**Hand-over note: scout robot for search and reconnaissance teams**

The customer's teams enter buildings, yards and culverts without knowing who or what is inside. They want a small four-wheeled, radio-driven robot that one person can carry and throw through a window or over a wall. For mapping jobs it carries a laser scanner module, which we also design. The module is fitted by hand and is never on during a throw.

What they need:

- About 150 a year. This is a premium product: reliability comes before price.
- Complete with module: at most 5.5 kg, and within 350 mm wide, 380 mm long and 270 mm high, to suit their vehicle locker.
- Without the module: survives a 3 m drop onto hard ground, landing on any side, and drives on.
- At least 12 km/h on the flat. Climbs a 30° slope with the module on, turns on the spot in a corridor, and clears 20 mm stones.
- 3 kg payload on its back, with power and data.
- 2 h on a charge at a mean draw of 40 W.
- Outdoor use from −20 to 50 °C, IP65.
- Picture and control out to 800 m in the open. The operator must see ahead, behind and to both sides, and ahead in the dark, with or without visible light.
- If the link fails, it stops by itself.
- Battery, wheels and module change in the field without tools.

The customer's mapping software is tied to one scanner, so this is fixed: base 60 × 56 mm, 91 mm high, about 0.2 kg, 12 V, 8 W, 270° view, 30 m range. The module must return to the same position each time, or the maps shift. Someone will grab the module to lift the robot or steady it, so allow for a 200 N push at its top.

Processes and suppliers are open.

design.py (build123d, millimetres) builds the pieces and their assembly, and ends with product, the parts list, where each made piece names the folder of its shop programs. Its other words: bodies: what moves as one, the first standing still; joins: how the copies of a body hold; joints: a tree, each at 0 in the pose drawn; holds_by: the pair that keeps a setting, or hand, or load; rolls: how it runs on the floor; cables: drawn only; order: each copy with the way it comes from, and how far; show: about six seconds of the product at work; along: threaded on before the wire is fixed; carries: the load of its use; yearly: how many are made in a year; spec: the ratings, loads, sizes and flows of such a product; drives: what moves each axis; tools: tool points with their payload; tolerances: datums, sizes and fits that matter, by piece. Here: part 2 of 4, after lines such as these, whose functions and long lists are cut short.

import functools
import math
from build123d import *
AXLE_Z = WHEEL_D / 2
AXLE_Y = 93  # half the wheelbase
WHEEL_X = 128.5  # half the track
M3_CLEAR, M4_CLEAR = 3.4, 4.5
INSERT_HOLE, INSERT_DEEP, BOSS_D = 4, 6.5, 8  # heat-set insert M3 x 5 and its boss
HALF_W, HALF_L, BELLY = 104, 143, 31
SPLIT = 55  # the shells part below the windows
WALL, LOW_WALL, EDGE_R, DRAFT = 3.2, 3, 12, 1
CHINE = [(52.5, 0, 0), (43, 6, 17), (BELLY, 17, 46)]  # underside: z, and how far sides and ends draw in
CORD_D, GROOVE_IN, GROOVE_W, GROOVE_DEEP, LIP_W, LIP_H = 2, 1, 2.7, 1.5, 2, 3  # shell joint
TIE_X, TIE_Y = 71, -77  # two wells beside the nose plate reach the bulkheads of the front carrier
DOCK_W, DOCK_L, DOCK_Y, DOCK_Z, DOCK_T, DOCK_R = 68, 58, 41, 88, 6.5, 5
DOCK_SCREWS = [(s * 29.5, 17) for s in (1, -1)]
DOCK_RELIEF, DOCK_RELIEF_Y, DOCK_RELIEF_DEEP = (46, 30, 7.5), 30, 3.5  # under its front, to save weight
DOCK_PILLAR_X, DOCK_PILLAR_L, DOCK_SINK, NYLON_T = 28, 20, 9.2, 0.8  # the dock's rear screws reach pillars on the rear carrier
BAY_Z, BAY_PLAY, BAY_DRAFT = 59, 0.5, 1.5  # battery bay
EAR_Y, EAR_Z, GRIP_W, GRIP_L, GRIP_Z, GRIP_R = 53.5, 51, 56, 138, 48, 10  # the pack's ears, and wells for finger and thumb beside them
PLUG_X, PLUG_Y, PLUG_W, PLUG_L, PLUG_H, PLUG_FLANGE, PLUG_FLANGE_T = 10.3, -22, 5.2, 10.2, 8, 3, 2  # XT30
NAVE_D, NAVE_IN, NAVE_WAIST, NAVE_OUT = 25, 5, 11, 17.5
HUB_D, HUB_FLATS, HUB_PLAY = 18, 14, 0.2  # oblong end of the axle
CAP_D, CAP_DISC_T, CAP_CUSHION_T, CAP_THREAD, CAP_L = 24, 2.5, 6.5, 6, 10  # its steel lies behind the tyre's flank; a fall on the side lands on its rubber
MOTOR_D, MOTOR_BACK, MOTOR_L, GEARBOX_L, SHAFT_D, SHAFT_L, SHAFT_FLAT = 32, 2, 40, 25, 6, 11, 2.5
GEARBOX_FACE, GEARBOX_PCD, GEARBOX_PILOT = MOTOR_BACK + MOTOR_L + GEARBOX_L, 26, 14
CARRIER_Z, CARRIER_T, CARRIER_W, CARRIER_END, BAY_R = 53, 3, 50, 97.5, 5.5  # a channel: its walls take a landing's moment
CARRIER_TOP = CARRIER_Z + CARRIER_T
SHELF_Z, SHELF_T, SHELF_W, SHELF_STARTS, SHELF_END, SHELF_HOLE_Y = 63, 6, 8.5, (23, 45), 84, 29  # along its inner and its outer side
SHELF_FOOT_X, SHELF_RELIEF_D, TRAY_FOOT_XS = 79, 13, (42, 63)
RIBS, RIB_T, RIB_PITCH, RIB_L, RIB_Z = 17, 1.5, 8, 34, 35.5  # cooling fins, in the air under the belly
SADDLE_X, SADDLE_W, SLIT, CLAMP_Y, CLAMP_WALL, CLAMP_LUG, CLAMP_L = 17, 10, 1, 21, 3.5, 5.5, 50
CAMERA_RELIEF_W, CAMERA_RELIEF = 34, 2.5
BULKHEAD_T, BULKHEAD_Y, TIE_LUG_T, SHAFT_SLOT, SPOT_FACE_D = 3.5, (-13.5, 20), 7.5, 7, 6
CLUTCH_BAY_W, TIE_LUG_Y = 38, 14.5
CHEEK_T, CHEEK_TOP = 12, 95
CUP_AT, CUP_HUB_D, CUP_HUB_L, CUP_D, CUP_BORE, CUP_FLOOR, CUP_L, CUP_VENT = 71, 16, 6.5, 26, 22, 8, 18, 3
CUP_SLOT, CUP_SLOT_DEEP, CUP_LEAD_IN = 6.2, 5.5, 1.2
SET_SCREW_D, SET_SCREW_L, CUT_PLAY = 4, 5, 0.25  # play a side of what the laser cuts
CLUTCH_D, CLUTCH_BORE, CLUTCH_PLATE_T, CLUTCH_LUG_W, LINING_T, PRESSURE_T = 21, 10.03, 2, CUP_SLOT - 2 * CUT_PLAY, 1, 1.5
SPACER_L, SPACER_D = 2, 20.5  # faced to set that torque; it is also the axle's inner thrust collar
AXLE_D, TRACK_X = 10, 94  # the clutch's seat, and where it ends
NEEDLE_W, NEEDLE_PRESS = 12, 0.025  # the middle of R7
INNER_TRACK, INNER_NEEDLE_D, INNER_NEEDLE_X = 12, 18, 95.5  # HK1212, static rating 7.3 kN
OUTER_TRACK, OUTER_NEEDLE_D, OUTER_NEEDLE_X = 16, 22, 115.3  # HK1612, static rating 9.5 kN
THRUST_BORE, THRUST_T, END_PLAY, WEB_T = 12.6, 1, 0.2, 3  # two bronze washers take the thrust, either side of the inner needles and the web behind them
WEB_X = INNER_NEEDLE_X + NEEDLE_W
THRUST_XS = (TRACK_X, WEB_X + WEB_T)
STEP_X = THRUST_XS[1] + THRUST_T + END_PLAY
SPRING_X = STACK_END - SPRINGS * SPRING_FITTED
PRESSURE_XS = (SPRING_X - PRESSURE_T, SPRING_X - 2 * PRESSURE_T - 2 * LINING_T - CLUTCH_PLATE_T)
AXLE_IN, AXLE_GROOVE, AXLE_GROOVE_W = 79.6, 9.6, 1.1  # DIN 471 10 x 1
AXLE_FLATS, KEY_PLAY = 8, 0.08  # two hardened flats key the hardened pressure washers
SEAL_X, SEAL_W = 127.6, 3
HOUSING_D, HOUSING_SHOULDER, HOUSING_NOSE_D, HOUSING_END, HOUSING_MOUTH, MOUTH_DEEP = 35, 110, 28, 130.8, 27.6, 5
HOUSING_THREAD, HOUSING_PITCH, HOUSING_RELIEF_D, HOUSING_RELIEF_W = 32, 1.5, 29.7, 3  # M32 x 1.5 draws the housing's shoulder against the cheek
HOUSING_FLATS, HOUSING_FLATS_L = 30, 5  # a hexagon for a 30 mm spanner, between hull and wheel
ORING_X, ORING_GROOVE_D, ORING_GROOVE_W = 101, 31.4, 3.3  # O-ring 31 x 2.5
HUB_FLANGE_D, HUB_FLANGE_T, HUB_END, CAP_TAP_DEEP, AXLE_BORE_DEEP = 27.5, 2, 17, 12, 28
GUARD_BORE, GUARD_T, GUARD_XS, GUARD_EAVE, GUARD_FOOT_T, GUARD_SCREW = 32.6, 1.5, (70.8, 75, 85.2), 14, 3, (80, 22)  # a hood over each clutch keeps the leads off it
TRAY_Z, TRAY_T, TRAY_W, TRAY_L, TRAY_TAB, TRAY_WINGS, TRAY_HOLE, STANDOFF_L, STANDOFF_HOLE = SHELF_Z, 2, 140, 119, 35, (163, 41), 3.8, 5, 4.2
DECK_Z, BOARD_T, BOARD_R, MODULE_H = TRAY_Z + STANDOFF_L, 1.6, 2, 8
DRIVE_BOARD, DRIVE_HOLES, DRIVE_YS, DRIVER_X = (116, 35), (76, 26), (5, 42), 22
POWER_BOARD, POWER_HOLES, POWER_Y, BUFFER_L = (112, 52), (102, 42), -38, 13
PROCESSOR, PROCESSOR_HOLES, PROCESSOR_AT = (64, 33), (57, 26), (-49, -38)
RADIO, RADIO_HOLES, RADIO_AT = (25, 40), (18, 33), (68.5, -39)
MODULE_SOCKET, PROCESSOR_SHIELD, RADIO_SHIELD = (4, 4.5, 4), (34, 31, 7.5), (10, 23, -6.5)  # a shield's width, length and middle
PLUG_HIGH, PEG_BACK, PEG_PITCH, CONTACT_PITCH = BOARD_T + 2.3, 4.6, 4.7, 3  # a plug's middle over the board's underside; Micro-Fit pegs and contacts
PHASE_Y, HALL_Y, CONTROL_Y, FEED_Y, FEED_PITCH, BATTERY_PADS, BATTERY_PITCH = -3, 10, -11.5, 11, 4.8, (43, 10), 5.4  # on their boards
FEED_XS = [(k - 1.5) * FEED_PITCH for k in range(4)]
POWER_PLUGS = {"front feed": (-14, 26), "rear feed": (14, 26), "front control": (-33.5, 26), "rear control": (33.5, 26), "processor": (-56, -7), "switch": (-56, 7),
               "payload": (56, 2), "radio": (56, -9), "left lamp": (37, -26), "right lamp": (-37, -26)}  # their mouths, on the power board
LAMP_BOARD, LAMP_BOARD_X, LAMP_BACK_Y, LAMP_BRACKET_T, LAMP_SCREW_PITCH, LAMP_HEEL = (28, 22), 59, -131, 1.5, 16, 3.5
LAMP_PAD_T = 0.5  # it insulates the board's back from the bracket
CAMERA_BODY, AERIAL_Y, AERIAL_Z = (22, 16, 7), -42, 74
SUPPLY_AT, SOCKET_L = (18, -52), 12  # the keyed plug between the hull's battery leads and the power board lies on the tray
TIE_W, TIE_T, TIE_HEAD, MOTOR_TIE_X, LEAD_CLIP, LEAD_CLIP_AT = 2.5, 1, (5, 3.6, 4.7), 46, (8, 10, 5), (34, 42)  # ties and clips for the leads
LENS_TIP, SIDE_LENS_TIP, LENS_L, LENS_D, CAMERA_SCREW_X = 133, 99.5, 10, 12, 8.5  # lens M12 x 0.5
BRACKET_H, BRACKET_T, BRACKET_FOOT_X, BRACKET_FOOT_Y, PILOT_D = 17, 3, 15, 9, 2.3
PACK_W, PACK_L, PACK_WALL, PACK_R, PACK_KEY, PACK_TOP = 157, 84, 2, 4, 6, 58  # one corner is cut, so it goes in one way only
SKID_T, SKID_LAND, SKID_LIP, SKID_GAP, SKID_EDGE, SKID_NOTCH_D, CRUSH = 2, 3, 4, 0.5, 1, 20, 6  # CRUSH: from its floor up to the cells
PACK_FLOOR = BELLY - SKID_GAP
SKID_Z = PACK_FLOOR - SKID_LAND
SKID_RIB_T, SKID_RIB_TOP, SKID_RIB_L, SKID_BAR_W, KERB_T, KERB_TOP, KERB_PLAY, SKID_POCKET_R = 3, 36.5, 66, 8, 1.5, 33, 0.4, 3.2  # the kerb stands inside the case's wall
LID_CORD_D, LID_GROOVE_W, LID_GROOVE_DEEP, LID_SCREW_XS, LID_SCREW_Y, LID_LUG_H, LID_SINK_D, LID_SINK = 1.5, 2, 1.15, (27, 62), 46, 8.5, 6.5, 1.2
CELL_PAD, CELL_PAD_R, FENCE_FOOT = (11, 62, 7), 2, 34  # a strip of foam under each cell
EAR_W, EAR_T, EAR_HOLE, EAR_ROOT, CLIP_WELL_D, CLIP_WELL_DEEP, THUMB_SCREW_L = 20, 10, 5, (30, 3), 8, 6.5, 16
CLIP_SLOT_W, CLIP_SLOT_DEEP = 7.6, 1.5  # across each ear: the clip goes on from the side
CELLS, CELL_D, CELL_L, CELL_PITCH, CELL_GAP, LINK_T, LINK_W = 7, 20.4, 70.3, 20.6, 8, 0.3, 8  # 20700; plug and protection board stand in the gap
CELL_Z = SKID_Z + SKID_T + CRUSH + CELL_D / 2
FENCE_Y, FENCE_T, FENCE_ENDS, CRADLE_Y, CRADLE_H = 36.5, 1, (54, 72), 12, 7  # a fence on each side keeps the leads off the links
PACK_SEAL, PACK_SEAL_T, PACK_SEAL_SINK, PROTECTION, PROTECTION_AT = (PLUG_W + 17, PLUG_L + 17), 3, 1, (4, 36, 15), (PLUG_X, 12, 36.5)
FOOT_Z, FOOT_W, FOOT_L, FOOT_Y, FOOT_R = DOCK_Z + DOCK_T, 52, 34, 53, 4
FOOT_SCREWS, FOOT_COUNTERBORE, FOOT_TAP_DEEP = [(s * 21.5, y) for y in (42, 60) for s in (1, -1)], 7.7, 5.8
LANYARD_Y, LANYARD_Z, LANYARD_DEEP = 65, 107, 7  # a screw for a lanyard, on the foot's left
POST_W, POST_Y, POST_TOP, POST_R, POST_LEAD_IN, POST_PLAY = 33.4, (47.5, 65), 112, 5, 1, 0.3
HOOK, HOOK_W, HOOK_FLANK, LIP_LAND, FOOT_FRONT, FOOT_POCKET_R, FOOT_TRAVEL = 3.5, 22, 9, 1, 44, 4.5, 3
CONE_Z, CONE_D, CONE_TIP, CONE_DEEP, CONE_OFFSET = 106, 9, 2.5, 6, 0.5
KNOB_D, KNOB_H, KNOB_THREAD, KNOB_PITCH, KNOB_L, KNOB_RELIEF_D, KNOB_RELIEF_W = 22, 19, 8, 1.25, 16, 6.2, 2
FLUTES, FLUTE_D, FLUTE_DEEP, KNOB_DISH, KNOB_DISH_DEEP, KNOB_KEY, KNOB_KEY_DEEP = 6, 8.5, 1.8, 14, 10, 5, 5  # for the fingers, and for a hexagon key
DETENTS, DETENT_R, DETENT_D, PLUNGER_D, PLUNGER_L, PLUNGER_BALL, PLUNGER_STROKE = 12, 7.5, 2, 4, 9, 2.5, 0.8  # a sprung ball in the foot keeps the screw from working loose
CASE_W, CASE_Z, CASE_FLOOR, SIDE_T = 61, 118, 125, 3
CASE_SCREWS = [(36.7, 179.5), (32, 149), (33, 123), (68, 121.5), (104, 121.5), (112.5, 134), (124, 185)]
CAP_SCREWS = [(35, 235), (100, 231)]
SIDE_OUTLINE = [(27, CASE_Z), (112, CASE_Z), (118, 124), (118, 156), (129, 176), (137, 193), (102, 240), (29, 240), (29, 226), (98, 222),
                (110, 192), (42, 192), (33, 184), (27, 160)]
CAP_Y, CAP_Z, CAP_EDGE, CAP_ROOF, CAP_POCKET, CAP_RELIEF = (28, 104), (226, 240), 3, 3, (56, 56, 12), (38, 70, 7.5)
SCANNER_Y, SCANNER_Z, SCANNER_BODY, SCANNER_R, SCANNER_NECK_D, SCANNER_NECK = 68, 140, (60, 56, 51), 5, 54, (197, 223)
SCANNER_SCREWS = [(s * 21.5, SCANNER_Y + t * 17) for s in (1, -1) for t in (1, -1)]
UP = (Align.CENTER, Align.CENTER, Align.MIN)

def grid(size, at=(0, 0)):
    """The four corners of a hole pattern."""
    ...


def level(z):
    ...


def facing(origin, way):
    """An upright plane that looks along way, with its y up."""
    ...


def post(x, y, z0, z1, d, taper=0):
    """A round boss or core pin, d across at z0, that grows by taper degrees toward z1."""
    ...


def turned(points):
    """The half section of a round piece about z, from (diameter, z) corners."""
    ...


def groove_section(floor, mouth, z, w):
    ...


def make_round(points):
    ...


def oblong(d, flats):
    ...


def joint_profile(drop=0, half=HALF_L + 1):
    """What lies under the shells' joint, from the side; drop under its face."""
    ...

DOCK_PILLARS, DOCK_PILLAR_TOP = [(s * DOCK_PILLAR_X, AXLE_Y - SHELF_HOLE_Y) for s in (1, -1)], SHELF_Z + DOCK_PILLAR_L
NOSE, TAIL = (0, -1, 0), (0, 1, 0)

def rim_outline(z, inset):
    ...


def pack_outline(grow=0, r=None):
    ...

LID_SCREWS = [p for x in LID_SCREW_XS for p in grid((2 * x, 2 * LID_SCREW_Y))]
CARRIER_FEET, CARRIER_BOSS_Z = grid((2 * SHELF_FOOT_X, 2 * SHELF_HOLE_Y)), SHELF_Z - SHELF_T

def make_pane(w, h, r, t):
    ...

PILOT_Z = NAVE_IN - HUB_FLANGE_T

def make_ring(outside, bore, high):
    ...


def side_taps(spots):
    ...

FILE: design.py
def make_side_plate():
    with BuildPart() as plate:
        with BuildSketch() as outline:
            Polygon(*SIDE_OUTLINE, align=None)
            fillet(outline.vertices(), 1.5)
            with Locations(*CASE_SCREWS, *CAP_SCREWS):
                Circle(M3_CLEAR / 2, mode=Mode.SUBTRACT)
        extrude(amount=SIDE_T)
    return plate.part


def cap_pocket():  # room for the scanner's head, carried on between the screws to save weight
    with BuildSketch(mode=Mode.PRIVATE) as pocket:
        with Locations((0, SCANNER_Y)):
            RectangleRounded(*CAP_POCKET)
        with Locations((0, sum(CAP_Y) / 2)):
            RectangleRounded(*CAP_RELIEF)
    return pocket.sketch


def make_guard_cap():
    with BuildPart() as cap:
        with Locations((0, sum(CAP_Y) / 2, CAP_Z[0])):
            Box(CASE_W, CAP_Y[1] - CAP_Y[0], CAP_Z[1] - CAP_Z[0], align=UP)
        fillet(cap.edges().filter_by(Axis.X).group_by(Axis.Z)[-1], CAP_EDGE)
        extrude(level(CAP_Z[0]) * cap_pocket(), amount=CAP_Z[1] - CAP_Z[0] - CAP_ROOF, dir=(0, 0, 1), mode=Mode.SUBTRACT)
        add(side_taps(CAP_SCREWS), mode=Mode.SUBTRACT)
    return cap.part


LIP_Y, RAMP_Y = POST_Y[1] - HOOK + LIP_LAND, POST_Y[1] + POST_PLAY
RAMP_Z = FOOT_Z + HOOK + POST_PLAY
KNOB_Z, KNOB_Y = CONE_Z + CONE_OFFSET, POST_Y[0] + CONE_D / 2 - CONE_OFFSET - CONE_TIP / 2 - KNOB_L


def foot_pocket(rear, inset=0):
    with BuildSketch(mode=Mode.PRIVATE) as pocket:
        with Locations((0, (FOOT_FRONT + rear) / 2)):
            RectangleRounded(POST_W + 2 * (POST_PLAY - inset), rear - FOOT_FRONT - 2 * inset, FOOT_POCKET_R - inset)
    return pocket.sketch


def make_module_foot():
    with BuildPart() as foot:
        with BuildSketch(Plane((0, FOOT_Y, FOOT_Z))):
            RectangleRounded(FOOT_W, FOOT_L, FOOT_R)
        extrude(amount=CASE_Z - FOOT_Z)
        for z, rear in ((RAMP_Z, RAMP_Y + POST_PLAY), (FOOT_Z, LIP_Y)):
            extrude(level(z) * foot_pocket(rear), amount=CASE_Z - z, dir=(0, 0, 1), mode=Mode.SUBTRACT)
        for down in (0, RAMP_Y - LIP_Y):  # the ramp of the lip
            with BuildSketch(level(RAMP_Z - down)):
                add(foot_pocket(RAMP_Y + POST_PLAY, POST_PLAY + down))
        loft(ruled=True, mode=Mode.SUBTRACT)
        with Locations(Plane((0, 0, FOOT_Z), x_dir=(-1, 0, 0), z_dir=(0, 0, -1))):
            with Locations(*FOOT_SCREWS):
                CounterBoreHole(M3_CLEAR / 2, 3.25, FOOT_COUNTERBORE, CASE_Z - FOOT_Z)
        with Locations(facing((0, FOOT_Y - FOOT_L / 2, KNOB_Z), NOSE)):
            Hole(KNOB_THREAD / 2, FOOT_L / 2)
            with Locations((DETENT_R, 0)):
                Hole(PLUNGER_D / 2, FOOT_L / 2)
        with Locations(facing((FOOT_W / 2, LANYARD_Y, LANYARD_Z), (1, 0, 0))):
            Hole(1.5, LANYARD_DEEP - 1)
            Hole(1.25, LANYARD_DEEP)
    return foot.part


def post_outline():
    with BuildSketch(mode=Mode.PRIVATE) as outline:
        side = [(POST_W / 2, POST_Y[0]), (POST_W / 2, POST_Y[1] - HOOK_FLANK), (HOOK_W / 2, POST_Y[1])]
        Polygon(*side, *[(-x, y) for x, y in side[::-1]], align=None)
        fillet(outline.vertices().group_by(Axis.Y)[0], POST_R)
    return outline.sketch


def make_dock():
    with BuildPart() as dock:
        extrude(level(FOOT_Z) * post_outline(), amount=POST_TOP - FOOT_Z, dir=(0, 0, 1))
        chamfer(dock.edges().group_by(Axis.Z)[-1], POST_LEAD_IN)
        with BuildSketch(Plane.YZ):
            Polygon((POST_Y[1] - HOOK, FOOT_Z), (POST_Y[1], FOOT_Z), (POST_Y[1], FOOT_Z + HOOK), align=None)
        extrude(amount=POST_W, both=True, mode=Mode.SUBTRACT)
        with Locations(facing((0, POST_Y[0], CONE_Z), NOSE)):
            CounterSinkHole(CONE_TIP / 2, CONE_D / 2, CONE_DEEP, 90)
        with BuildSketch(Plane((0, DOCK_Y, DOCK_Z))):
            RectangleRounded(DOCK_W, DOCK_L, DOCK_R)
        extrude(amount=DOCK_T)
        with BuildSketch(Plane((0, DOCK_RELIEF_Y, DOCK_Z))):
            RectangleRounded(*DOCK_RELIEF)
        extrude(amount=DOCK_RELIEF_DEEP, mode=Mode.SUBTRACT)
        with Locations(level(FOOT_Z)):
            with Locations(*DOCK_SCREWS):
                Hole(M4_CLEAR / 2, DOCK_T)
            with Locations(*DOCK_PILLARS):
                CounterSinkHole(M4_CLEAR / 2, DOCK_SINK / 2, DOCK_T, 90)
    return dock.part


KNOB_OUTSIDE = [(CONE_TIP, -KNOB_L), (KNOB_THREAD, (KNOB_THREAD - CONE_TIP) / 2 - KNOB_L), (KNOB_THREAD, 0), (KNOB_D - 1.6, 0), (KNOB_D, 0.8),
                (KNOB_D, KNOB_H - 0.8), (KNOB_D - 1.6, KNOB_H)]
FLUTE_R, DETENT_CORE = (KNOB_D + FLUTE_D) / 2 - FLUTE_DEEP, 1
DETENT_SPOTS = [tuple(place.position)[:2] for place in PolarLocations(DETENT_R, DETENTS)]


def make_dock_thumb_screw():
    with BuildPart() as screw:
        revolve(turned([(0, -KNOB_L), *KNOB_OUTSIDE, (KNOB_DISH, KNOB_H), (KNOB_DISH, KNOB_H - KNOB_DISH_DEEP), (0, KNOB_H - KNOB_DISH_DEEP)]), Axis.Z)
        revolve(groove_section(KNOB_RELIEF_D, KNOB_D, -KNOB_RELIEF_W, KNOB_RELIEF_W), Axis.Z, mode=Mode.SUBTRACT)
        with PolarLocations(FLUTE_R, FLUTES):
            Cylinder(FLUTE_D / 2, KNOB_H, align=UP, mode=Mode.SUBTRACT)
        add([hex_socket(KNOB_H - KNOB_DISH_DEEP, KNOB_KEY + 0.1, KNOB_KEY_DEEP), post(0, 0, KNOB_H, KNOB_H - KNOB_DISH_DEEP - KNOB_KEY_DEEP - 1, KNOB_KEY)], mode=Mode.SUBTRACT)
        with Locations(*[Plane((x, y, 0), z_dir=(0, 0, -1)) for x, y in DETENT_SPOTS]):
            CounterSinkHole(DETENT_CORE / 2, DETENT_D / 2, DETENT_CORE, 90)
    return screw.part


def make_scanner_body():
    w, l, h = SCANNER_BODY
    with BuildPart() as body:
        with BuildSketch():
            RectangleRounded(w, l, SCANNER_R)
        extrude(amount=h)
        with Locations((0, 0, h)):
            Cone(l / 2 + 3, SCANNER_NECK_D / 2, SCANNER_NECK[0] - SCANNER_Z - h, align=UP)
        with Locations((0, 0, 0)):
            Box(w, l, 2 * h, align=UP, mode=Mode.INTERSECT)
        with Locations(*[(x, y - SCANNER_Y, 0) for x, y in SCANNER_SCREWS]):
            Cylinder(1.5, 10, align=UP, mode=Mode.SUBTRACT)
        with Locations((0, 0, h - 10)):
            Cylinder(4.05, 20, align=UP, mode=Mode.SUBTRACT)
    return body.part


def make_scanner_window():
    high, d = SCANNER_NECK[1] - SCANNER_NECK[0], SCANNER_NECK_D
    with BuildPart() as window:
        revolve(turned([(d - 4, 0), (d, 0), (d, high + 6), (d - 4, high + 8), (0, high + 8), (0, high), (d - 4, high)]), Axis.Z)
    return window.part


def make_scanner_mirror():
    with BuildPart() as mirror_:
        revolve(turned([(0, -15), (8, -15), (8, 1), (24, 1), (24, 26), (0, 26)]), Axis.Z)
        split(bisect_by=Plane((0, 0, 13.5), z_dir=(0, -1, 1)), keep=Keep.BOTTOM)
    return mirror_.part


# ================================================================ wheel drive
SADDLE_TOP, HOUSING_IN, BULKHEAD_OUT = AXLE_Z - SLIT / 2, CARRIER_END - CHEEK_T, GEARBOX_FACE + BULKHEAD_T
CLAMP_SCREWS, GUARD_TAPS = (grid((2 * x, 2 * y)) for x, y in ((SADDLE_X, CLAMP_Y), GUARD_SCREW))
FACE_SCREWS = grid((GEARBOX_PCD / math.sqrt(2),) * 2)
TRAY_TAPS = [(s * x, SHELF_HOLE_Y) for x in TRAY_FOOT_XS for s in (1, -1)]
PILLAR_TAPS, TIE_TAPS = ([(x, y), (-x, y)] for x, y in ((DOCK_PILLAR_X, SHELF_HOLE_Y), (TIE_X, AXLE_Y + TIE_Y)))
LAMP_TAPS = [(s * LAMP_BOARD_X + t * LAMP_SCREW_PITCH / 2, -SHELF_HOLE_Y) for s in (1, -1) for t in (1, -1)]
RIB_XS = [(k - (RIBS - 1) / 2) * RIB_PITCH for k in range(RIBS)]
TAP_DEEP = 10


def both_ends(*patches):
    """Rectangles from (x0, x1, y0, y1, corner radius), at both ends of the carrier."""
    with BuildSketch(mode=Mode.PRIVATE) as plan:
        for x0, x1, y0, y1, r in patches:
            with Locations(*[(s * (x0 + x1) / 2, (y0 + y1) / 2) for s in (1, -1)]):
                RectangleRounded(x1 - x0, y1 - y0, r) if r else Rectangle(x1 - x0, y1 - y0)
    return plan.sketch


def carrier_plan():
    """The channel with its four shelves."""
    half = CARRIER_W / 2
    with BuildSketch(mode=Mode.PRIVATE) as plan:
        Rectangle(2 * CARRIER_END, CARRIER_W)
        add(both_ends((SHELF_STARTS[0], SHELF_END, half, half + SHELF_W, 0), (SHELF_STARTS[1], SHELF_END, -half - SHELF_W, -half, 0)))
        fillet([v for v in plan.vertices() if abs(v.X) < CARRIER_END and abs(v.Y) < half + 1], 5.2)
        fillet([v for v in plan.vertices() if abs(v.Y) > half + SHELF_W - 1], 3)
    return plan.sketch


def carrier_towers():
    """The bulkheads, to which the gearboxes are screwed, and the cheeks, into which the bearing housings are screwed."""
    return both_ends((GEARBOX_FACE, GEARBOX_FACE + TIE_LUG_T, *BULKHEAD_Y, 0), (HOUSING_IN, CARRIER_END, -CARRIER_W / 2, CARRIER_W / 2, 0))


def motor_bays():
    half, inner = CARRIER_W / 2 - CARRIER_T, SADDLE_X - SADDLE_W / 2
    return both_ends((SADDLE_X + SADDLE_W / 2, GEARBOX_FACE, -half, half, BAY_R), (-inner, inner, CAMERA_RELIEF - half, half, BAY_R))


def clutch_bays():
    half = CLUTCH_BAY_W / 2
    return both_ends((BULKHEAD_OUT, HOUSING_IN, -half, TIE_LUG_Y, BAY_R), (GEARBOX_FACE + TIE_LUG_T, HOUSING_IN, 0, half, BAY_R - 0.2))


def camera_relief():
    return both_ends((-CAMERA_RELIEF_W / 2, CAMERA_RELIEF_W / 2, -CARRIER_W, CAMERA_RELIEF - CARRIER_W / 2, BAY_R))


def blind_tap(x, y, z, d, core, deep):
    return post(x, y, z, z - deep + 2, d) + post(x, y, z, z - deep, core)


def make_drive_carrier():
    """One for each axle; its +y side faces the robot's middle."""
    with BuildPart() as carrier:
        with Locations((0, 0, CARRIER_Z)):
            Box(2 * CARRIER_END, CARRIER_W, SADDLE_TOP - CARRIER_Z, align=UP)
        with Locations(*[(x, 0, RIB_Z) for x in RIB_XS]):
            Box(RIB_T, RIB_L, CARRIER_Z - RIB_Z, align=UP)
        for plan, z0, z1 in ((carrier_plan(), CARRIER_BOSS_Z, SHELF_Z), (carrier_towers(), SADDLE_TOP, CHEEK_TOP)):
            extrude(level(z0) * plan, amount=z1 - z0, dir=(0, 0, 1))
        cuts = [(motor_bays(), CARRIER_TOP, SADDLE_TOP), (clutch_bays(), CARRIER_TOP, CHEEK_TOP), (camera_relief(), SHELF_Z, SADDLE_TOP),
                (both_ends((GEARBOX_FACE, BULKHEAD_OUT, -SHAFT_SLOT / 2, SHAFT_SLOT / 2, 0)), AXLE_Z, CHEEK_TOP)]
        for plan, z0, z1 in cuts:
            extrude(level(z0) * plan, amount=z1 - z0, dir=(0, 0, 1), mode=Mode.SUBTRACT)
        with Locations(Plane((0, 0, AXLE_Z), z_dir=(1, 0, 0))):
            Cylinder(MOTOR_D / 2, 2 * SADDLE_X + SADDLE_W, mode=Mode.SUBTRACT)
        for s in (1, -1):
            with Locations(facing((s * CARRIER_END, 0, AXLE_Z), (s, 0, 0))):
                Hole(HOUSING_THREAD / 2, CHEEK_T + 1)
            with Locations(facing((s * BULKHEAD_OUT, 0, AXLE_Z), (s, 0, 0))):
                Hole(GEARBOX_PILOT / 2, BULKHEAD_T)
                with Locations(*FACE_SCREWS):
                    Hole(M3_CLEAR / 2, BULKHEAD_T)
                    Cylinder(SPOT_FACE_D / 2, TIE_LUG_T, align=UP, mode=Mode.SUBTRACT)
        holes = [blind_tap(x, y, z, 3, 2.5, TAP_DEEP) for points, z in ((CLAMP_SCREWS + GUARD_TAPS, SADDLE_TOP), (TIE_TAPS, CHEEK_TOP)) for x, y in points]
        holes += [post(x, y, CARRIER_Z, CARRIER_BOSS_Z, SHELF_RELIEF_D) for x, y in CARRIER_FEET]
        add(holes, mode=Mode.SUBTRACT)
        for points, d in ((CARRIER_FEET, M4_CLEAR), (PILLAR_TAPS, 4), (TRAY_TAPS + LAMP_TAPS, 3)):
            with Locations(level(SHELF_Z)), Locations(*points):
                Hole(d / 2, SHELF_T)
    return carrier.part


def clamp_outline():
    with BuildSketch(mode=Mode.PRIVATE) as outline:
        Circle(MOTOR_D / 2 + CLAMP_WALL)
        Rectangle(CLAMP_L, 2 * (SLIT / 2 + CLAMP_LUG))
        Circle(MOTOR_D / 2, mode=Mode.SUBTRACT)
        with Locations((0, SLIT / 2)):
            Rectangle(CLAMP_L, MOTOR_D, align=(Align.CENTER, Align.MIN), mode=Mode.INTERSECT)
        fillet([v for v in outline.vertices() if v.Y > CLAMP_LUG and abs(v.X) < CLAMP_Y], 2.6)
    return outline.sketch


def make_motor_clamp():
    with BuildPart() as clamp:
        extrude(clamp_outline(), amount=SADDLE_W / 2, both=True)
        with Locations(*[facing((s * CLAMP_Y, SLIT / 2 + CLAMP_LUG, 0), TAIL) for s in (1, -1)]):
            Hole(M3_CLEAR / 2, CLAMP_LUG)
            Cylinder(3, MOTOR_D, align=UP, mode=Mode.SUBTRACT)  # spot face
    return clamp.part


INNER_SEAT, OUTER_SEAT = INNER_NEEDLE_D - NEEDLE_PRESS, OUTER_NEEDLE_D - NEEDLE_PRESS
HOUSING_THREAD_END, HOUSING_FLATS_X = CARRIER_END - HOUSING_RELIEF_W, HOUSING_SHOULDER - HOUSING_FLATS_L
HOUSING_OUTSIDE = [(HOUSING_THREAD - 2, HOUSING_IN), (HOUSING_THREAD, HOUSING_IN + 1), (HOUSING_THREAD, CARRIER_END), (HOUSING_D - 0.4, CARRIER_END), (HOUSING_D, CARRIER_END + 0.2),
                   (HOUSING_D, HOUSING_SHOULDER - 0.5), (HOUSING_D - 1, HOUSING_SHOULDER), (HOUSING_NOSE_D, HOUSING_SHOULDER),
                   (HOUSING_NOSE_D, HOUSING_END - 0.5), (HOUSING_NOSE_D - 1, HOUSING_END)]
WEB_BORE, THRUST_RECESS, COLLAR_ROOM = THRUST_BORE + 0.2, SPACER_D + 0.3, SPACER_D + 3
NOSE_INSIDE = [(OUTER_NEEDLE_D + 0.3, HOUSING_END), (OUTER_SEAT, HOUSING_END - 0.5), (OUTER_SEAT, OUTER_NEEDLE_X), (THRUST_RECESS, OUTER_NEEDLE_X),
               (THRUST_RECESS, THRUST_XS[1]), (WEB_BORE, THRUST_XS[1]), (WEB_BORE, WEB_X)]
MOUTH_INSIDE = [(HOUSING_MOUTH + 0.8, HOUSING_IN), (HOUSING_MOUTH, HOUSING_IN + 0.4), (HOUSING_MOUTH, HOUSING_IN + MOUTH_DEEP), (COLLAR_ROOM, HOUSING_IN + MOUTH_DEEP + 2),
                (COLLAR_ROOM, TRACK_X + THRUST_T), (INNER_NEEDLE_D + 0.2, TRACK_X + THRUST_T), (INNER_SEAT, INNER_NEEDLE_X), (INNER_SEAT, WEB_X)]
HOUSING_GROOVES = [(HOUSING_RELIEF_D, HOUSING_THREAD_END, HOUSING_RELIEF_W), (ORING_GROOVE_D, ORING_X - ORING_GROOVE_W / 2, ORING_GROOVE_W)]


def housing_hexagon():
    with BuildSketch(mode=Mode.PRIVATE) as hexagon:
        RegularPolygon(HOUSING_FLATS / 2, 6, major_radius=False)
    return hexagon.sketch


def make_bearing_housing():
    with BuildPart() as housing:
        revolve(turned(HOUSING_OUTSIDE + NOSE_INSIDE + MOUTH_INSIDE[::-1]), Axis.Z)
        for d, z, w in HOUSING_GROOVES:
            revolve(groove_section(d, HOUSING_D + 1, z, w), Axis.Z, mode=Mode.SUBTRACT)
        with BuildSketch(level(HOUSING_FLATS_X)):
            Circle(HOUSING_D)
            add(housing_hexagon(), mode=Mode.SUBTRACT)
        extrude(amount=HOUSING_FLATS_L, mode=Mode.SUBTRACT)
    return housing.part


AXLE_END, FLANGE_X, HUB_X, FLAT_END = WHEEL_X + HUB_END, WHEEL_X + PILOT_Z, WHEEL_X + NAVE_IN, SPRING_X + 1
AXLE_SHANK = [(AXLE_D - 0.6, AXLE_IN), (AXLE_D, AXLE_IN + 0.3), (AXLE_D, TRACK_X), (INNER_TRACK - 0.4, TRACK_X), (INNER_TRACK, TRACK_X + 0.7), (INNER_TRACK, STEP_X),
              (OUTER_TRACK - 0.5, STEP_X), (OUTER_TRACK, STEP_X + 1), (OUTER_TRACK, FLANGE_X), (HUB_FLANGE_D, FLANGE_X)]
AXLE_HUB = [(HUB_D - 2, AXLE_END), (HUB_D, AXLE_END - 1), (HUB_D, HUB_X), (HUB_FLANGE_D - 0.6, HUB_X), (HUB_FLANGE_D, HUB_X - 0.3)]


def make_axle():
    """A stub axle in one with its hub."""
    with BuildPart() as axle:
        revolve(turned([(0, AXLE_IN), *AXLE_SHANK, *AXLE_HUB[::-1], (0, AXLE_END)]), Axis.Z)
        revolve(groove_section(AXLE_GROOVE, INNER_TRACK, PRESSURE_XS[1] - AXLE_GROOVE_W, AXLE_GROOVE_W), Axis.Z, mode=Mode.SUBTRACT)
        for across, d, start, end in ((AXLE_FLATS, AXLE_D, AXLE_IN, FLAT_END), (HUB_FLATS, HUB_D, HUB_X, AXLE_END)):  # for the pressure washers, and for the rim
            with Locations(*[(s * (across / 2 + 1.5), 0, start) for s in (1, -1)]):
                Box(3, d, end - start, align=UP, mode=Mode.SUBTRACT)
        with Locations(level(AXLE_END)):
            Hole(CAP_THREAD / 2, CAP_TAP_DEEP)
            Hole(2.5, AXLE_BORE_DEEP)
    return axle.part


SPACER_BORE = AXLE_D + 0.1


def make_bearing_spacer():
    return make_ring(SPACER_D, SPACER_BORE, SPACER_L)


def make_thrust_washer():
    return make_ring(SPACER_D, THRUST_BORE, THRUST_T)


CUP_OUTSIDE = [(CUP_HUB_D - 1, 0), (CUP_HUB_D, 0.5), (CUP_HUB_D, CUP_HUB_L), (CUP_D - 1, CUP_HUB_L), (CUP_D, CUP_HUB_L + 0.5), (CUP_D, CUP_L)]
CUP_INSIDE = [(CUP_BORE + 1, CUP_L), (CUP_BORE, CUP_L - 0.5), (CUP_BORE, CUP_FLOOR), (CUP_VENT, CUP_FLOOR)]
CUP_STOP = GEARBOX_FACE + SHAFT_L - CUP_AT  # the shaft's end sets the cup
CUP_SEAT = [(SHAFT_D + 0.6, 0), (SHAFT_D + 0.02, 0.3), (SHAFT_D + 0.02, CUP_STOP), (CUP_VENT, CUP_STOP)]

SET_SCREW_WAYS = [Vector(1, 0, 0), Vector(0, 1, 0)]  # one bears on the shaft's flat, one on its round


def make_clutch_cup():
    with BuildPart() as cup:
        revolve(turned(CUP_OUTSIDE + CUP_INSIDE + CUP_SEAT[::-1]), Axis.Z)
        flank = [(CUP_SLOT / 2, CUP_L - CUP_SLOT_DEEP), (CUP_SLOT / 2, CUP_L - CUP_LEAD_IN), (CUP_SLOT / 2 + CUP_LEAD_IN, CUP_L)]
        for plane in (Plane.XZ, Plane.YZ):
            with BuildSketch(plane):
                Polygon(*flank, *[(-x, z) for x, z in flank[::-1]], align=None)
            extrude(amount=CUP_D, both=True, mode=Mode.SUBTRACT)
        with Locations(*[facing(way * CUP_HUB_D / 2 + Vector(0, 0, CUP_HUB_L / 2), way) for way in SET_SCREW_WAYS]):
            Hole(SET_SCREW_D / 2, CUP_HUB_D / 2 - 1)
    return cup.part


def make_clutch_plate():
    with BuildPart() as plate:
        with BuildSketch():
            with PolarLocations(0, 2, 0, 180):
                Rectangle(CUP_D, CLUTCH_LUG_W)
            Circle(CUP_D / 2, mode=Mode.INTERSECT)
            Circle(CLUTCH_D / 2)
            Circle(CLUTCH_BORE / 2, mode=Mode.SUBTRACT)
        extrude(amount=CLUTCH_PLATE_T)
    return plate.part


def pressure_bore():
    return oblong(AXLE_D + KEY_PLAY, AXLE_FLATS + KEY_PLAY)


def make_pressure_washer():
    with BuildPart() as washer:
        with BuildSketch():
            Circle(CLUTCH_D / 2)
            add(pressure_bore(), mode=Mode.SUBTRACT)
        extrude(amount=PRESSURE_T)
    return washer.part


def make_clutch_guard():
    """About the axle, which lies along x; it stands on the carrier's walls."""
    eave, start, end = GUARD_XS
    sole = SADDLE_TOP - AXLE_Z
    with BuildPart() as guard:
        with BuildSketch(Plane.YZ.offset(eave)):
            Circle(GUARD_BORE / 2 + GUARD_T)
            with Locations((0, sole)):
                Rectangle(CARRIER_W, GUARD_FOOT_T, align=(Align.CENTER, Align.MIN))
                Rectangle(CARRIER_W, GUARD_BORE, align=(Align.CENTER, Align.MIN), mode=Mode.INTERSECT)
            Circle(GUARD_BORE / 2, mode=Mode.SUBTRACT)
        extrude(amount=end - eave)
        with BuildSketch():  # its eave reaches in beside the bulkhead's lug
            with Locations((end, 0)):
                Rectangle(2 * (end - start), CARRIER_W)
                RectangleRounded(2 * (end - eave), 2 * GUARD_EAVE, BAY_R)
        extrude(amount=GUARD_BORE, both=True, mode=Mode.INTERSECT)
        with Locations(*[(GUARD_SCREW[0], s * GUARD_SCREW[1], sole + GUARD_FOOT_T) for s in (1, -1)]):
            Hole(M3_CLEAR / 2, GUARD_FOOT_T)
    return guard.part


# ================================================================ electrics and battery
TRAY_SCREWS = [p for x in TRAY_FOOT_XS for p in grid((2 * x, 2 * (AXLE_Y - SHELF_HOLE_Y)))]
DRIVE_SCREWS = [p for y in DRIVE_YS for p in grid(DRIVE_HOLES, (0, y))]
MODULE_SCREWS = grid(PROCESSOR_HOLES, PROCESSOR_AT) + grid(RADIO_HOLES, RADIO_AT)
BUFFERS = grid(POWER_HOLES, (0, POWER_Y))
STANDOFFS = DRIVE_SCREWS + MODULE_SCREWS + BUFFERS
PADS = [(s * DRIVER_X, y) for y in DRIVE_YS for s in (1, -1)]

def make_board_tray():
    with BuildPart() as tray:
        with BuildSketch() as outline:
            Rectangle(TRAY_W, TRAY_L)
            with Locations(*[(s * (TRAY_W - TRAY_TAB) / 2, 0) for s in (1, -1)]):  # on the carriers' shelves, which take its heat through a film of paste
                Rectangle(TRAY_TAB, 2 * AXLE_Y - CARRIER_W - 1)
            with Locations((0, (TRAY_WINGS[1] - TRAY_L) / 2)):
                Rectangle(*TRAY_WINGS)
            with Locations((PLUG_X, PLUG_Y)):  # room for the battery plug
                Rectangle(PLUG_W + 6, PLUG_L + 6, mode=Mode.SUBTRACT)
            fillet(outline.vertices(), 2)
            with Locations(*[(SUPPLY_AT[0], SUPPLY_AT[1] + s * (PLUG_L + 3) / 2) for s in (1, -1)]):  # for the supply plug's tie
                Rectangle(TIE_W + 1.5, 3, mode=Mode.SUBTRACT)
            with Locations(*TRAY_SCREWS):
                Circle(TRAY_HOLE / 2, mode=Mode.SUBTRACT)
            with Locations(*STANDOFFS):
                Circle(STANDOFF_HOLE / 2, mode=Mode.SUBTRACT)
        extrude(amount=TRAY_T)
    return tray.part


def make_camera_bracket():
    """About the tip of the lens, which looks along z."""
    with BuildPart() as bracket:
        with BuildSketch(level(-LENS_L)):
            with Locations((0, -BRACKET_H)):
                RectangleRounded(2 * CAMERA_SCREW_X + 6, BRACKET_H + LENS_D / 2 + 2.5, 1.5, align=(Align.CENTER, Align.MIN))
            Circle(LENS_D / 2 + 0.3, mode=Mode.SUBTRACT)
            with Locations((CAMERA_SCREW_X, 0), (-CAMERA_SCREW_X, 0)):
                Circle(1.25, mode=Mode.SUBTRACT)
        extrude(amount=BRACKET_T)
        with BuildSketch(Plane((0, -BRACKET_H, -BRACKET_FOOT_Y), (1, 0, 0), (0, 1, 0))):
            SlotCenterToCenter(2 * BRACKET_FOOT_X, 8)
            with Locations((BRACKET_FOOT_X, 0), (-BRACKET_FOOT_X, 0)):
                Circle(M3_CLEAR / 2, mode=Mode.SUBTRACT)
        extrude(amount=BRACKET_T)
    return bracket.part


def make_board(size, holes=None, pegs=(), wires=()):
    with BuildPart() as board:
        with BuildSketch():
            RectangleRounded(*size, BOARD_R)
            if holes:
                with Locations(*grid(holes)):
                    Circle(1.6, mode=Mode.SUBTRACT)
                with Locations(*pegs):
                    Circle(1.5, mode=Mode.SUBTRACT)
                with Locations(*wires):
                    Circle(0.75, mode=Mode.SUBTRACT)
        extrude(amount=BOARD_T)
    return board.part


def make_drive_board():
    return make_board(DRIVE_BOARD, DRIVE_HOLES, [(s * (DRIVE_BOARD[0] / 2 - PEG_BACK), s * PHASE_Y) for s in (1, -1)], [(x, FEED_Y) for x in FEED_XS])


def make_power_board():
    pegs = [(x + s * PEG_PITCH / 2, y - PEG_BACK) for x, y in (POWER_PLUGS["front feed"], POWER_PLUGS["rear feed"]) for s in (1, -1)]
    return make_board(POWER_BOARD, POWER_HOLES, pegs, [(BATTERY_PADS[0], BATTERY_PADS[1] + s * BATTERY_PITCH / 2) for s in (1, -1)])


def make_lamp_board():
    return make_board(LAMP_BOARD)


LAMP_BEND = -LAMP_BACK_Y - LAMP_PAD_T - AXLE_Y - SHELF_HOLE_Y - 2 * LAMP_BRACKET_T
LAMP_LEG = LAMP_BOARD[1] - 2 * LAMP_BRACKET_T


def make_lamp_bracket():
    """It leads a lamp board's heat to the front carrier; the origin lies between its screws."""
    with BuildPart() as bracket:
        with BuildSketch():
            with Locations((0, -LAMP_HEEL)):
                Rectangle(LAMP_BOARD[0], LAMP_HEEL + LAMP_BEND, align=(Align.CENTER, Align.MIN))
            with GridLocations(LAMP_SCREW_PITCH, 0, 2, 1):
                Circle(TRAY_HOLE / 2, mode=Mode.SUBTRACT)
        extrude(amount=LAMP_BRACKET_T)
        revolve(bracket.faces().sort_by(Axis.Y)[-1], Axis((0, LAMP_BEND, 2 * LAMP_BRACKET_T), (1, 0, 0)), 90)
        extrude(bracket.faces().sort_by(Axis.Z)[-1], amount=LAMP_LEG)
    return bracket.part


CELL_XS = [(k - CELLS // 2) * CELL_PITCH + math.copysign(CELL_GAP / 2, k - CELLS / 2) for k in range(CELLS)]
LINK_XS, BRIDGE = [(a + b) / 2 for a, b in zip(CELL_XS, CELL_XS[1:])], CELLS // 2  # on the cells' rear and front ends by turns; one spans the gap


def make_battery_case():
    """Open underneath."""
    roof = PACK_TOP - PACK_WALL
    with BuildPart() as case:
        extrude(level(PACK_FLOOR) * pack_outline(), amount=PACK_TOP - PACK_FLOOR, dir=(0, 0, 1))
        with BuildSketch(level(EAR_Z)):
            SlotCenterToCenter(2 * EAR_Y, EAR_W, rotation=90)
        extrude(amount=-EAR_T)
        with Locations((0, 0, PACK_FLOOR)):
            Box(EAR_ROOT[0], PACK_L + 2 * EAR_ROOT[1], GRIP_Z - BAY_PLAY - PACK_FLOOR, align=UP)
        with Locations((0, EAR_Y, EAR_Z), (0, -EAR_Y, EAR_Z)):  # each thumb screw's clip rides in the counterbore
            CounterBoreHole(EAR_HOLE / 2, CLIP_WELL_D / 2, CLIP_WELL_DEEP, EAR_T)
            Box(EAR_W + 1, CLIP_SLOT_W, 2 * CLIP_SLOT_DEEP, mode=Mode.SUBTRACT)
        with Locations(*[(x, y, PACK_TOP) for x, y in grid((PACK_W - 20, PACK_L - 16)) + grid((GRIP_W, PACK_L - 10))]):  # pads against the bay's roof
            Cylinder(4, BAY_Z - PACK_TOP, align=UP)
        with BuildSketch(level(PACK_FLOOR)):  # lugs for the lid's screws
            with Locations(*[(x, y - math.copysign(BOSS_D / 4, y)) for x, y in LID_SCREWS]):
                SlotCenterToCenter(BOSS_D / 2, BOSS_D, rotation=90)
        extrude(amount=LID_LUG_H)
        add([post(x, y, PACK_FLOOR, PACK_FLOOR + INSERT_DEEP + 0.5, INSERT_HOLE) for x, y in LID_SCREWS], mode=Mode.SUBTRACT)
        extrude(level(PACK_FLOOR) * pack_outline(-PACK_WALL), amount=roof - PACK_FLOOR, dir=(0, 0, 1), mode=Mode.SUBTRACT)
        for t in (1, -1):
            with Locations((0, t * CRADLE_Y, roof - CRADLE_H)):
                Box(PACK_W - PACK_WALL, 8, CRADLE_H, align=UP)
            with Locations((t * (FENCE_ENDS[0] - FENCE_ENDS[1]) / 2, t * FENCE_Y, FENCE_FOOT)):
                Box(sum(FENCE_ENDS), FENCE_T, roof - FENCE_FOOT, align=UP)
            with Locations((PLUG_X, t * FENCE_Y, PACK_FLOOR)):  # the leads pass under the links here
                Box(CELL_GAP + 8, FENCE_T, CELL_Z - LINK_W / 2 - 0.7 - PACK_FLOOR, align=UP, mode=Mode.SUBTRACT)
        with Locations(*[(x, (-1) ** k * FENCE_Y, PACK_FLOOR) for k, x in enumerate(LINK_XS) if k != BRIDGE]):  # for the balancing leads
            Box(3, FENCE_T, CELL_Z - PACK_FLOOR, align=UP, mode=Mode.SUBTRACT)
        with Locations((PLUG_X, PLUG_Y, roof - CRADLE_H)):
            Box(CELL_GAP, PLUG_L + 4, CRADLE_H, align=UP)
            Box(PLUG_W + 0.4, PLUG_L + 0.4, CRADLE_H + PACK_WALL, align=UP, mode=Mode.SUBTRACT)
        with Locations(PROTECTION_AT):
            Box(PROTECTION[0] + 0.4, *PROTECTION[1:], align=UP, mode=Mode.SUBTRACT)
        with Locations(*[facing((x, 0, CELL_Z), TAIL) for x in CELL_XS]):
            Cylinder(CELL_D / 2 + 0.05, CELL_L, mode=Mode.SUBTRACT)
    return case.part


SKID_RIBS = [(x, SKID_BAR_W if k == BRIDGE else SKID_RIB_T) for k, x in enumerate(LINK_XS)]  # the one under the plug is low and wide
KERB_INSET, LID_GROOVE_INSET = PACK_WALL + KERB_PLAY, (PACK_WALL - LID_GROOVE_W) / 2


def lid_outline():
    with BuildSketch(mode=Mode.PRIVATE) as outline:
        add(pack_outline(SKID_LIP))
        with Locations(*LID_SCREWS):
            Circle(LID_SINK_D / 2 + 2)
        with Locations((0, EAR_Y), (0, -EAR_Y)):  # the thumb screws come down past it
            Circle(SKID_NOTCH_D / 2, mode=Mode.SUBTRACT)
        fillet([v for v in outline.vertices() if abs(abs(v.Y) - PACK_L / 2 - SKID_LIP) < 0.01 and SKID_NOTCH_D < abs(v.X) < LID_SCREW_XS[1] + LID_SINK_D], 4.2)
    return outline.sketch


def lid_pockets():
    with BuildSketch(mode=Mode.PRIVATE) as pockets:
        add(pack_outline(-KERB_INSET - KERB_T, SKID_POCKET_R))
        for x, w in SKID_RIBS:
            with Locations((x, 0)):
                Rectangle(w, PACK_L, mode=Mode.SUBTRACT)
        fillet([v for v in pockets.vertices() if abs(v.X) < LINK_XS[-1] + SKID_RIB_T], SKID_POCKET_R)
    return pockets.sketch


def lid_ribs():
    with BuildSketch(mode=Mode.PRIVATE) as ribs:
        with Locations(*[(x, 0) for x, w in SKID_RIBS if w == SKID_RIB_T]):
            Rectangle(SKID_RIB_T, SKID_RIB_L)
    return ribs.sketch


def make_battery_lid():
    with BuildPart() as lid:
        for plan, top in ((lid_outline(), PACK_FLOOR), (pack_outline(-KERB_INSET), KERB_TOP), (lid_ribs(), SKID_RIB_TOP)):
            extrude(level(SKID_Z) * plan, amount=top - SKID_Z, dir=(0, 0, 1))
        chamfer(lid.faces().sort_by(Axis.Z)[0].edges(), SKID_EDGE)
        extrude(level(SKID_Z + SKID_T) * lid_pockets(), amount=CRUSH, dir=(0, 0, 1), mode=Mode.SUBTRACT)
        groove = pack_outline(-LID_GROOVE_INSET) - pack_outline(-LID_GROOVE_INSET - LID_GROOVE_W)
        extrude(level(PACK_FLOOR) * groove, amount=LID_GROOVE_DEEP, dir=(0, 0, -1), mode=Mode.SUBTRACT)
        with Locations(*[Plane((x, y, SKID_Z), z_dir=(0, 0, -1)) for x, y in LID_SCREWS]):
            CounterBoreHole(M3_CLEAR / 2, LID_SINK_D / 2, LID_SINK, SKID_LAND)
    return lid.part


def make_cell_pad():
    return make_pane(*CELL_PAD[:2], CELL_PAD_R, CELL_PAD[2])


def make_battery_seal():
    with BuildPart() as seal:
        with BuildSketch():
            RectangleRounded(*PACK_SEAL, 5)
            RectangleRounded(PLUG_W + 2 * PLUG_FLANGE + 1, PLUG_L + 2 * PLUG_FLANGE + 1, 1.5, mode=Mode.SUBTRACT)
        extrude(amount=PACK_SEAL_T)
    return seal.part


def make_cell_link():
    return make_pane(CELL_PITCH + LINK_W, LINK_W, 1, LINK_T)


def make_cell_bridge():
    return make_pane(CELL_PITCH + CELL_GAP + LINK_W, LINK_W, 1, LINK_T)


def make_cell_tab():
    return make_pane(LINK_W, LINK_W + 6, 1, LINK_T)


# ================================================================ bought parts
def hex_socket(z, across, deep):
    with BuildSketch(level(z), mode=Mode.PRIVATE) as socket:
        RegularPolygon(across / 2, 6, major_radius=False)
    return extrude(socket.sketch, amount=deep, dir=(0, 0, -1), mode=Mode.PRIVATE)


def make_screw(d, length, head, key=0):
    """head: (diameter, z) corners from the shank up to the top face."""
    with BuildPart() as screw:
        revolve(turned([(0, -length), (0.76 * d, -length), (d, 0.12 * d - length), *head, (0, head[-1][1])]), Axis.Z)
        if key:
            add(hex_socket(head[-1][1], key, 0.4 * d), mode=Mode.SUBTRACT)
    return screw.part


def make_cap_screw(d, length):  # ISO 4762
    across, key = {2: (3.8, 1.5), 3: (5.5, 2.5), 4: (7, 3)}[d]
    return make_screw(d, length, [(d, 0), (across, 0), (across, 0.9 * d), (0.9 * across, d)], key)


def make_button_screw(length, d=3):  # ISO 7380
    head = [(3, 0), (5.7, 0), (5.7, 0.25), (5.2, 0.7), (4.1, 1.3), (2.6, 1.65)]
    return make_screw(d, length, [(across * d / 3, z * d / 3) for across, z in head], {3: 2, 4: 2.5}[d])


def make_thumb_screw(d, length, across, high, collar=0):  # DIN 653; with a collar, DIN 464
    neck = [(2 * d, 0), (2 * d, collar)] * bool(collar)
    head = [(across - 1, 0), (across, 0.5), (across, high - 0.7), (across - 1.4, high)]
    with BuildPart() as screw:
        add(make_screw(d, length, [(d, 0), *neck, *[(a, collar + z) for a, z in head]]))
        with PolarLocations(across / 2 + 0.3, 24):
            Cylinder(0.8, 2 * (collar + high) + 1, mode=Mode.SUBTRACT)
    return screw.part


CLIP_GROOVE, CLIP_D, CLIP_T = 3.2, 7, 0.6  # DIN 6799


def make_battery_screw():
    with BuildPart() as screw:
        add(make_thumb_screw(4, THUMB_SCREW_L, 16, 3.5, 6))
        revolve(groove_section(CLIP_GROOVE, CLIP_D, 0.2 - EAR_T, CLIP_T + 0.04), Axis.Z, mode=Mode.SUBTRACT)
    return screw.part


def make_screw_clip():
    with BuildPart() as clip:
        with BuildSketch():
            Circle(CLIP_D / 2)
            Circle(CLIP_GROOVE / 2, mode=Mode.SUBTRACT)
            Rectangle(CLIP_D, 0.85 * CLIP_GROOVE, align=(Align.MIN, Align.CENTER), mode=Mode.SUBTRACT)
        extrude(amount=CLIP_T)
    return clip.part


def make_nut(across, d, high):
    with BuildPart() as nut:
        with BuildSketch():
            RegularPolygon(across / 2, 6, major_radius=False)
            Circle(d / 2, mode=Mode.SUBTRACT)
        extrude(amount=high)
    return nut.part


def make_insert(d, length, hole):
    """As melted in: its knurl lies in the plastic round the hole."""
    return make_round([(d, 0), (hole, 0), (hole, -length), (d, -length)])


def make_pillar(length, d=3, across=5.5, turn=30):
    with BuildPart() as pillar:
        with BuildSketch():
            RegularPolygon(across / 2, 6, major_radius=False, rotation=turn)
        extrude(amount=length)
        add(post(0, 0, 0, -6, d))
        add(post(0, 0, length, length - 2 * d - 2, d), mode=Mode.SUBTRACT)
    return pillar.part


def make_hull_cord():
    inset, drop, straight = GROOVE_IN + GROOVE_W / 2, GROOVE_DEEP - CORD_D / 2, HALF_L - EDGE_R
    ends = [edge for edge in rim_outline(SPLIT - drop, inset).edges() if abs(edge.center().Y) > straight]
    side = [edge for edge in joint_profile(drop, straight).edges() if edge.center().Y > CHINE[0][0]]
    path = Wire(ends + [Plane.YZ.offset(s * (HALF_W - inset)) * edge for s in (1, -1) for edge in side])
    with BuildPart() as cord:
        with BuildSketch(Plane(path @ 0, z_dir=path % 0)):
            Circle(CORD_D / 2)
        sweep(path=path)
    return cord.part


def make_lid_cord():
    path = (level(PACK_FLOOR - LID_GROOVE_DEEP + LID_CORD_D / 2) * pack_outline(-PACK_WALL / 2)).wire()
    with BuildPart() as cord:
        with BuildSketch(Plane(path @ 0, z_dir=path % 0)):
            Circle(LID_CORD_D / 2)
        sweep(path=path)
    return cord.part


def make_gearbox():
    with BuildPart() as box:
        revolve(turned([(SHAFT_D + 0.2, 1), (GEARBOX_PILOT, 1), (GEARBOX_PILOT, 0), (MOTOR_D - 0.8, 0), (MOTOR_D, -0.4), (MOTOR_D, -GEARBOX_L), (0, -GEARBOX_L), (0, -7), (SHAFT_D + 0.2, -7)]), Axis.Z)
        with Locations(*FACE_SCREWS):
            Hole(1.5, 5)
    return box.part


def make_gearbox_shaft():
    with BuildPart() as shaft:
        revolve(turned([(0, -7), (SHAFT_D, -7), (SHAFT_D, SHAFT_L - 0.4), (SHAFT_D - 0.8, SHAFT_L), (0, SHAFT_L)]), Axis.Z)
        with Locations((SHAFT_FLAT + 1, 0, 2)):
            Box(2, SHAFT_D, SHAFT_L, align=UP, mode=Mode.SUBTRACT)
    return shaft.part


def make_motor():
    return make_round([(0, 0), (MOTOR_D - 2, 0), (MOTOR_D, 1), (MOTOR_D, MOTOR_L - 0.4), (MOTOR_D - 0.8, MOTOR_L), (0, MOTOR_L)])


def make_shaft_seal():
    """A stiff ring with two lips."""
    r, h = OUTER_TRACK / 2, (OUTER_NEEDLE_D - OUTER_TRACK) / 2
    section = [(0.9, 0), (1, 0.15), (1, 1), (0.5, 1), (0.45, 0.8), (0.1, 1), (0, 0.95), (0, 0.85), (0.35, 0.55), (0.35, 0.45), (0, 0.15), (0, 0.05), (0.1, 0), (0.45, 0.2), (0.5, 0)]
    return make_round([(2 * (r + a * h), b * SEAL_W) for a, b in section])


NEEDLE_D, NEEDLE_WALL = 2, 1  # a needle's diameter, and the cup's wall


def make_needle_bearing_cup(bore):
    outside = bore / 2 + NEEDLE_D + NEEDLE_WALL
    with BuildPart() as cup:
        Cylinder(outside, NEEDLE_W)
        fillet(cup.edges().filter_by(GeomType.CIRCLE), 0.8 * NEEDLE_WALL)  # drawn and rolled over
        Cylinder(outside - NEEDLE_WALL, NEEDLE_W - 2 * NEEDLE_WALL, mode=Mode.SUBTRACT)
        Cylinder(bore / 2 + 0.2 * NEEDLE_D, NEEDLE_W, mode=Mode.SUBTRACT)  # the lips keep the cage in
    return Pos(0, 0, NEEDLE_W / 2) * cup.part


def make_needle_bearing_needles(bore, count):
    middle, room = (bore + NEEDLE_D) / 2, NEEDLE_W - 2 * NEEDLE_WALL
    with BuildPart() as needles:
        Cylinder(middle + 0.25 * NEEDLE_D, room - 0.2)  # the cage
        Cylinder(middle - 0.2 * NEEDLE_D, room, mode=Mode.SUBTRACT)
        with PolarLocations(middle, count):
            Cylinder(NEEDLE_D / 2 - 0.01, room - 0.4 * NEEDLE_D - 0.6)
    return Pos(0, 0, NEEDLE_W / 2) * needles.part


def make_cap_cushion():
    with BuildPart() as cushion:
        revolve(turned([(0, 0), (CAP_D, 0), (CAP_D, CAP_CUSHION_T - 1), (CAP_D - 2, CAP_CUSHION_T), (0, CAP_CUSHION_T)]), Axis.Z)
        with PolarLocations(CAP_D / 2 + 0.6, 16):
            Cylinder(1.4, CAP_CUSHION_T, align=UP, mode=Mode.SUBTRACT)
    return cushion.part


EXTERNAL_CIRCLIP_T, EXTERNAL_CIRCLIP_LUG, EXTERNAL_CIRCLIP_B = 1, 3.3, 1.8  # thickness, height of the lugs, width opposite the gap
EXTERNAL_CIRCLIP_HOLE, EXTERNAL_CIRCLIP_WIDE, EXTERNAL_CIRCLIP_GAP = 1.5, 3, 2.4  # plier holes, width of a lug, gap between the lugs


def make_external_circlip_ring():
    inner, across = AXLE_GROOVE / 2, (EXTERNAL_CIRCLIP_GAP + EXTERNAL_CIRCLIP_WIDE) / 2
    down = math.sqrt((inner + EXTERNAL_CIRCLIP_LUG - EXTERNAL_CIRCLIP_HOLE) ** 2 - across ** 2)
    with BuildPart() as ring:
        with BuildSketch() as flat:
            with Locations((0, 0.2 * EXTERNAL_CIRCLIP_B)):
                Circle(inner + 0.8 * EXTERNAL_CIRCLIP_B)  # off centre: the ring thins towards its lugs
            with Locations((-across, -0.6 * inner), (across, -0.6 * inner)):
                Rectangle(EXTERNAL_CIRCLIP_WIDE, inner + EXTERNAL_CIRCLIP_LUG, align=(Align.CENTER, Align.MAX))
            Circle(inner + EXTERNAL_CIRCLIP_LUG, mode=Mode.INTERSECT)
            Circle(inner, mode=Mode.SUBTRACT)
            Rectangle(EXTERNAL_CIRCLIP_GAP, inner + 2 * EXTERNAL_CIRCLIP_LUG, align=(Align.CENTER, Align.MAX), mode=Mode.SUBTRACT)
            fillet(flat.vertices(), 0.15 * EXTERNAL_CIRCLIP_B)
            with Locations((-across, -down), (across, -down)):
                Circle(EXTERNAL_CIRCLIP_HOLE / 2, mode=Mode.SUBTRACT)  # for the pliers
        extrude(amount=EXTERNAL_CIRCLIP_T)
    return ring.part


DISC_SPRING_OD = 20  # outside
DISC_SPRING_ID = 10.2  # inside
DISC_SPRING_T = 0.8  # thickness
DISC_SPRING_L0 = 1.35  # height, unloaded
DISC_SPRING_H0 = 0.55  # height of the cone, travel to flat


def make_disc_spring_disc():
    with BuildPart() as disc:
        with BuildSketch(Plane.XZ):  # the cone's section; T is measured upright, so that L0 = H0 + T
            Polygon((DISC_SPRING_OD / 2, 0), (DISC_SPRING_OD / 2, DISC_SPRING_T), (DISC_SPRING_ID / 2, DISC_SPRING_L0), (DISC_SPRING_ID / 2, DISC_SPRING_H0), align=None)
            fillet(vertices(), 0.12 * DISC_SPRING_T)
        revolve(axis=Axis.Z)
    return disc.part


def make_o_ring():
    with BuildPart() as ring:
        Torus(ORING_GROOVE_D / 2 + 1, 1.25)
    return ring.part


def make_block(w, l, h):
    with BuildPart() as block:
        Box(w, l, h, align=UP)
    return block.part


def make_camera():
    with BuildPart() as camera:
        with Locations((0, 0, -LENS_L - CAMERA_BODY[2])):
            Box(*CAMERA_BODY, align=UP)
        revolve(turned([(0, -LENS_L), (LENS_D, -LENS_L), (LENS_D, -0.5), (LENS_D - 1, 0), (8, 0), (6, -0.8), (0, -0.8)]), Axis.Z)
        with Locations((CAMERA_SCREW_X, 0, -LENS_L), (-CAMERA_SCREW_X, 0, -LENS_L)):
            Hole(1, 5)
    return camera.part


def make_module(size, holes, high, base):
    """A bought board under its shield."""
    with BuildPart() as module:
        with BuildSketch():
            RectangleRounded(size[0], size[1], 2)
            with Locations(*grid(holes)):
                Circle(1.6, mode=Mode.SUBTRACT)
        extrude(amount=base)
        with BuildSketch(level(base)):
            Rectangle(size[0] - 2, holes[1] - 8)
            Rectangle(holes[0] - 8, size[1] - 2)
        extrude(amount=high - base)
    return module.part


def make_socket_module(size, holes, shield, sockets):
    """A bought board with its shield and its sockets."""
    with BuildPart() as module:
        with BuildSketch():
            RectangleRounded(*size, 2)
            with Locations(*grid(holes)):
                Circle(1.6, mode=Mode.SUBTRACT)
        extrude(amount=BOARD_T)
        with Locations((shield[2], 0, BOARD_T)):
            Box(*shield[:2], MODULE_H - BOARD_T, align=UP)
        with Locations(*[(x, y, BOARD_T) for x, y in sockets.values()]):
            Box(*MODULE_SOCKET, align=UP)
    return module.part


def make_xt30(high, pins, flange=False):
    """The half with pins, or with sockets; for a panel, with a flange."""
    with BuildPart() as plug:
        for more, z in [(0, high)] + [(2 * PLUG_FLANGE, PLUG_FLANGE_T)] * flange:
            with BuildSketch():
                RectangleRounded(PLUG_W + more, PLUG_L + more, 1.2)
            extrude(amount=z)
        add([post(0, s * 2.5, 0, -7, 2) if pins else post(0, s * 2.5, high, high - 7, 2.04) for s in (1, -1)], mode=Mode.ADD if pins else Mode.SUBTRACT)
    return plug.part


def make_tie(bundle, head):
    """A cable tie drawn round the outline of its bundle, with its tail cut off."""
    with BuildPart() as tie:
        with BuildSketch():
            offset(bundle, TIE_T)
            add(bundle, mode=Mode.SUBTRACT)
        extrude(amount=TIE_W / 2, both=True)
        with Locations(head):
            Box(*TIE_HEAD, align=(Align.CENTER, Align.MIN, Align.CENTER))
    return tie.part
